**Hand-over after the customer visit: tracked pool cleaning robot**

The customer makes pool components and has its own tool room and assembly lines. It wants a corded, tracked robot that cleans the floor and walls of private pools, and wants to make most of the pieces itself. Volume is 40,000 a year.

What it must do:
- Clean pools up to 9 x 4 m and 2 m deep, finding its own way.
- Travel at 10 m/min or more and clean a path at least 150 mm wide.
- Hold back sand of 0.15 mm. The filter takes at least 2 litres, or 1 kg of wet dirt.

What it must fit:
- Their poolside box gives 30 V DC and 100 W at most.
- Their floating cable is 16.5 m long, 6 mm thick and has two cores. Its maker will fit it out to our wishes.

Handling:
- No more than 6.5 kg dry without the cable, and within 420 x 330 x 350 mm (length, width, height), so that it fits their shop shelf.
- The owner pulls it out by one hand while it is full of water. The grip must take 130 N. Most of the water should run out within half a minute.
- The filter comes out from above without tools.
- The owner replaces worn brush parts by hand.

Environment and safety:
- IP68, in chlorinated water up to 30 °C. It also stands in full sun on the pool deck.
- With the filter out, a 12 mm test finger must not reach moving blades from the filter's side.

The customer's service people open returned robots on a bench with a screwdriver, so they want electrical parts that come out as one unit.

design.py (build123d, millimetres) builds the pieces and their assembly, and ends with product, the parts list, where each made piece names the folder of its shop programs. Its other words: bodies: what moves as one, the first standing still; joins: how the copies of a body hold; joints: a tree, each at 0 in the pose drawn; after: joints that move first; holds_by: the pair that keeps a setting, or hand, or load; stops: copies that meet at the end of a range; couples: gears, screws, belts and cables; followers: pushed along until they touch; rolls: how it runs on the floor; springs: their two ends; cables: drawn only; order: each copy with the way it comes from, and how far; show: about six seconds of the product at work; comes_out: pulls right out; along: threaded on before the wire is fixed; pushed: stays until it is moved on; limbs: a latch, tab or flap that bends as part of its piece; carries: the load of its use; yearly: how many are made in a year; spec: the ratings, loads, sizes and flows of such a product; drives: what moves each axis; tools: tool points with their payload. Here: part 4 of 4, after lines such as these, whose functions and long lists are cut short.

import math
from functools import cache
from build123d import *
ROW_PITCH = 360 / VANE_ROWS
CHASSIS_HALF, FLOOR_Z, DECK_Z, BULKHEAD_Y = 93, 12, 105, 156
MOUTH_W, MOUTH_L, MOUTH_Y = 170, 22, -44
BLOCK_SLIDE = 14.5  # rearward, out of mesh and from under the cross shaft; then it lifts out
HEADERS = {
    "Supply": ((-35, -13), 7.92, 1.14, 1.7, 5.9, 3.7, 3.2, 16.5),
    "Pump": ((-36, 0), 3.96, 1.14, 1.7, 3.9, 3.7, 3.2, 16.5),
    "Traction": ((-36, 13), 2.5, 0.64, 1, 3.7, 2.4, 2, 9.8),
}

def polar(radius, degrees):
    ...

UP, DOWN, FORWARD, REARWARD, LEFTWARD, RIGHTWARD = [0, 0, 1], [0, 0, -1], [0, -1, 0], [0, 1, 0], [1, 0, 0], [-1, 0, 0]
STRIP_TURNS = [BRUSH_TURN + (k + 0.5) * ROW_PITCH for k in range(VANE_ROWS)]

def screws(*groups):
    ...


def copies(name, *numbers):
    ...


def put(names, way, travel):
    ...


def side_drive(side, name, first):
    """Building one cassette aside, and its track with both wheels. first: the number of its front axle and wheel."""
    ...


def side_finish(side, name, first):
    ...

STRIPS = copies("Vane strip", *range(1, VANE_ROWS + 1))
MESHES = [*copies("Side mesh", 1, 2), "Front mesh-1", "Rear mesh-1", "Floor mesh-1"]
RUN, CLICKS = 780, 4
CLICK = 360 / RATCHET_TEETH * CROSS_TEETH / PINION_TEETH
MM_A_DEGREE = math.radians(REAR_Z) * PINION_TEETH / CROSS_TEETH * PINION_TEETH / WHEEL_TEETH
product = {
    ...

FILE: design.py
    "order": [
        {"group": "cover", "steps": [
            {"put": ["Board-1"]},
            put([f"{name} header-1" for name in HEADERS], UP, 10),
            put("Housing cover-1", DOWN, 15),
            put(copies("Board screw", 1, 2, 3, 4), UP, 15),
            put([f"{name} plug-1" for name in HEADERS], UP, 15),
            put(["Desiccant-1", "Housing ring-1"], UP, 30),
        ]},
        {"group": "gearmotor", "steps": [{"put": ["Gearmotor case-1", "Gearmotor shaft-1"]}, put("Saddle-1", LEFTWARD, 80), put(copies("Gearbox screw", 1, 2, 3, 4), LEFTWARD, 15)]},
        {"group": "plate", "steps": [{"put": ["Heat plate-1"]}, put("Shaft seal-2", DOWN, 25), put("Shaft seal-1", DOWN, 20)]},
        {"group": "block", "steps": [
            {"put": ["Motor housing-1"]},
            put("Shaft seal-3", LEFTWARD, 20),
            put("Plate ring-1", DOWN, 120),
            put("@plate", DOWN, 130),
            {"put": ["@gearmotor"], "path": [[-28, 0, 0], [0, 0, -50]]},
            put(screws("saddle"), DOWN, 40),
            put(["Pump stator-1", "Pump rotor-1"], DOWN, 160),
            put(screws("pump"), DOWN, 120),
            put("Socket-1", UP, 20),
            put("Socket nut-1", DOWN, 60),
            put("@cover", DOWN, 35),
            put(screws("housing"), DOWN, 20),
            *[put(name, LEFTWARD, 20) for name in ("Motor pinion-1", "Washer-2", "Shaft screw-2")],
            *[put(name, UP, 20) for name in ("Propeller-1", "Washer-1", "Shaft screw-1")],
            put("Flow guide-1", UP, 50),
            put(screws("guide"), UP, 120),
            put(["Cable plug-1", "Cable collar-1"], UP, 15),
            put("Cable clamp-1", UP, 15),
            put(screws("clamp"), UP, 20),
        ]},
        *side_drive(1, "left", 1),
        *side_drive(-1, "right", 2),
        {"group": "brush", "steps": [
            {"put": ["Brush core-1"]},
            *[put(name, [0, *polar(1, turn - ROW_PITCH / 2)], 35) for name, turn in zip(STRIPS, STRIP_TURNS)],
            *[put(f"Brush cap-{k}", out, 30) for k, out in ((1, LEFTWARD), (2, RIGHTWARD))],
        ]},
        {"group": "top", "steps": [{"put": ["Upper shell-1"]}, put("Carry handle-1", FORWARD, 30), put(screws("carry handle"), REARWARD, 20), put("Nozzle-1", UP, 25)]},
        {"group": "body", "steps": [{"put": ["Lower shell-1"]}, put(copies("Float", 1, 2), UP, 90), put("@top", UP, 130), put(screws("nose"), DOWN, 30), put(screws("tail"), UP, 110)]},
        {"group": "handle", "steps": [{"put": ["Filter handle-1"]}, put("Friction ring-1", LEFTWARD, 10), put("Friction ring-2", RIGHTWARD, 10)]},
        {"group": "lid", "steps": [{"put": ["Lid-1"]}, put("Lid gasket-1", DOWN, 70), put("@handle", UP, 50), put("Pivot pin-1", LEFTWARD, 20), put("Pivot pin-2", RIGHTWARD, 20)]},
        {"group": "filter", "steps": [
            {"put": ["Basket-1"]},
            # The meshes are laid in the mould, and the frame is moulded over them
            *[{"put": [name], "path": [inward, [0, 0, 200]]} for name, inward in zip(MESHES, (RIGHTWARD, LEFTWARD, REARWARD, FORWARD, UP))],
            put("Check flap-1", UP, 70),
            put("@lid", UP, 30),
        ]},
        {"group": "strip", "steps": [{"put": ["Rear strip-1"]}, put("Drain flap-1", FORWARD, 10)]},
        {"put": ["Chassis-1"]},
        put("@strip", REARWARD, 25),
        put("Duct-1", UP, 100),
        put(screws("duct"), UP, 160),
        put("@left cassette", LEFTWARD, 40),
        put(screws("left cassette"), LEFTWARD, 30),
        put("@brush", RIGHTWARD, 200),
        put("@right cassette", RIGHTWARD, 40),
        put(screws("right cassette"), RIGHTWARD, 30),
        put("Left pinion-1", LEFTWARD, 50),
        put("Cross gear-1", UP, 90),
        put("Cross shaft-1", LEFTWARD, 260),
        put("Idler-1", LEFTWARD, 30),
        *[put(name, RIGHTWARD, 50) for name in ("Idler-2", "Clutch pinion-1", "Clutch dog-1", "Clutch spring-1", "Spring seat-1", "Pawl spring-1", "Pawl-1")],
        put(copies("E-clip", 1, 2, 3), UP, 15),
        *side_finish(1, "left", 1),
        *side_finish(-1, "right", 2),
        {"put": ["@block"], "path": [[0, BLOCK_SLIDE, 0], [0, 0, 100]]},
        put(screws("block"), UP, 100),
        put("Hood-1", UP, 170),
        put(screws("hood"), DOWN, 80),
        put("Cable grommet-1", UP, 20),
        put("@body", UP, 180),
        put(screws("deck"), UP, 180),
        put("@filter", UP, 200),  # with its handle raised, which is then folded to lock it
    ],
    "show": [
        {"move": {"pump": 1080, "check flap": 60}, "seconds": 0.4},
        {"move": {"traction": -RUN, "roll": RUN * MM_A_DEGREE, "pump": 4680}, "seconds": 1.5, "steady": True},
        {"move": {"check flap": 0}, "seconds": 0.2},
        *[
            {"move": {"traction": (tooth + share) * CLICK - RUN, "ratchet": lift}, "seconds": seconds, "steady": True}
            for tooth in range(CLICKS) for share, lift, seconds in ((0.4, 2.8, 0.08), (1, 2.8, 0.12), (1, 0, 0.03))
        ],
        {"move": {"traction": CLICKS * CLICK - 2 * RUN, "roll": 2 * RUN * MM_A_DEGREE, "pump": 8280, "check flap": 60}, "seconds": 1.5, "steady": True},
        {"move": {"check flap": 0, "drain flap": 15, "filter handle": 90}, "seconds": 0.7},
        {"move": {"basket": 200}, "seconds": 1},
    ],
    "carries": [{"on": ["Carry handle-1"], "newtons": 130, "way": FORWARD}],  # it hangs nose up from this handle, full of water, clear of the floor
    "spec": {
        "size": [370, 290, 300],
        "grams": 5500,
        "volts": 30,
        "watts": 100,
        "ip": 68,
        "loads": [{"joint": "traction", "newton_metres": 2.4}],
        "flows": [  # up the duct into the basket, and from behind its mesh out through the nozzle
            {"of": "water", "bar": 0.05, "in": [0, MOUTH_Y, FLOOR_Z + 4], "out": [0, -30, 200], "open": {"check flap": 60}, "bore": 12},
            {"of": "water", "bar": 0.05, "in": [0, 30, 150], "out": [0, 92, 287], "bore": 12},
        ],
    },
}
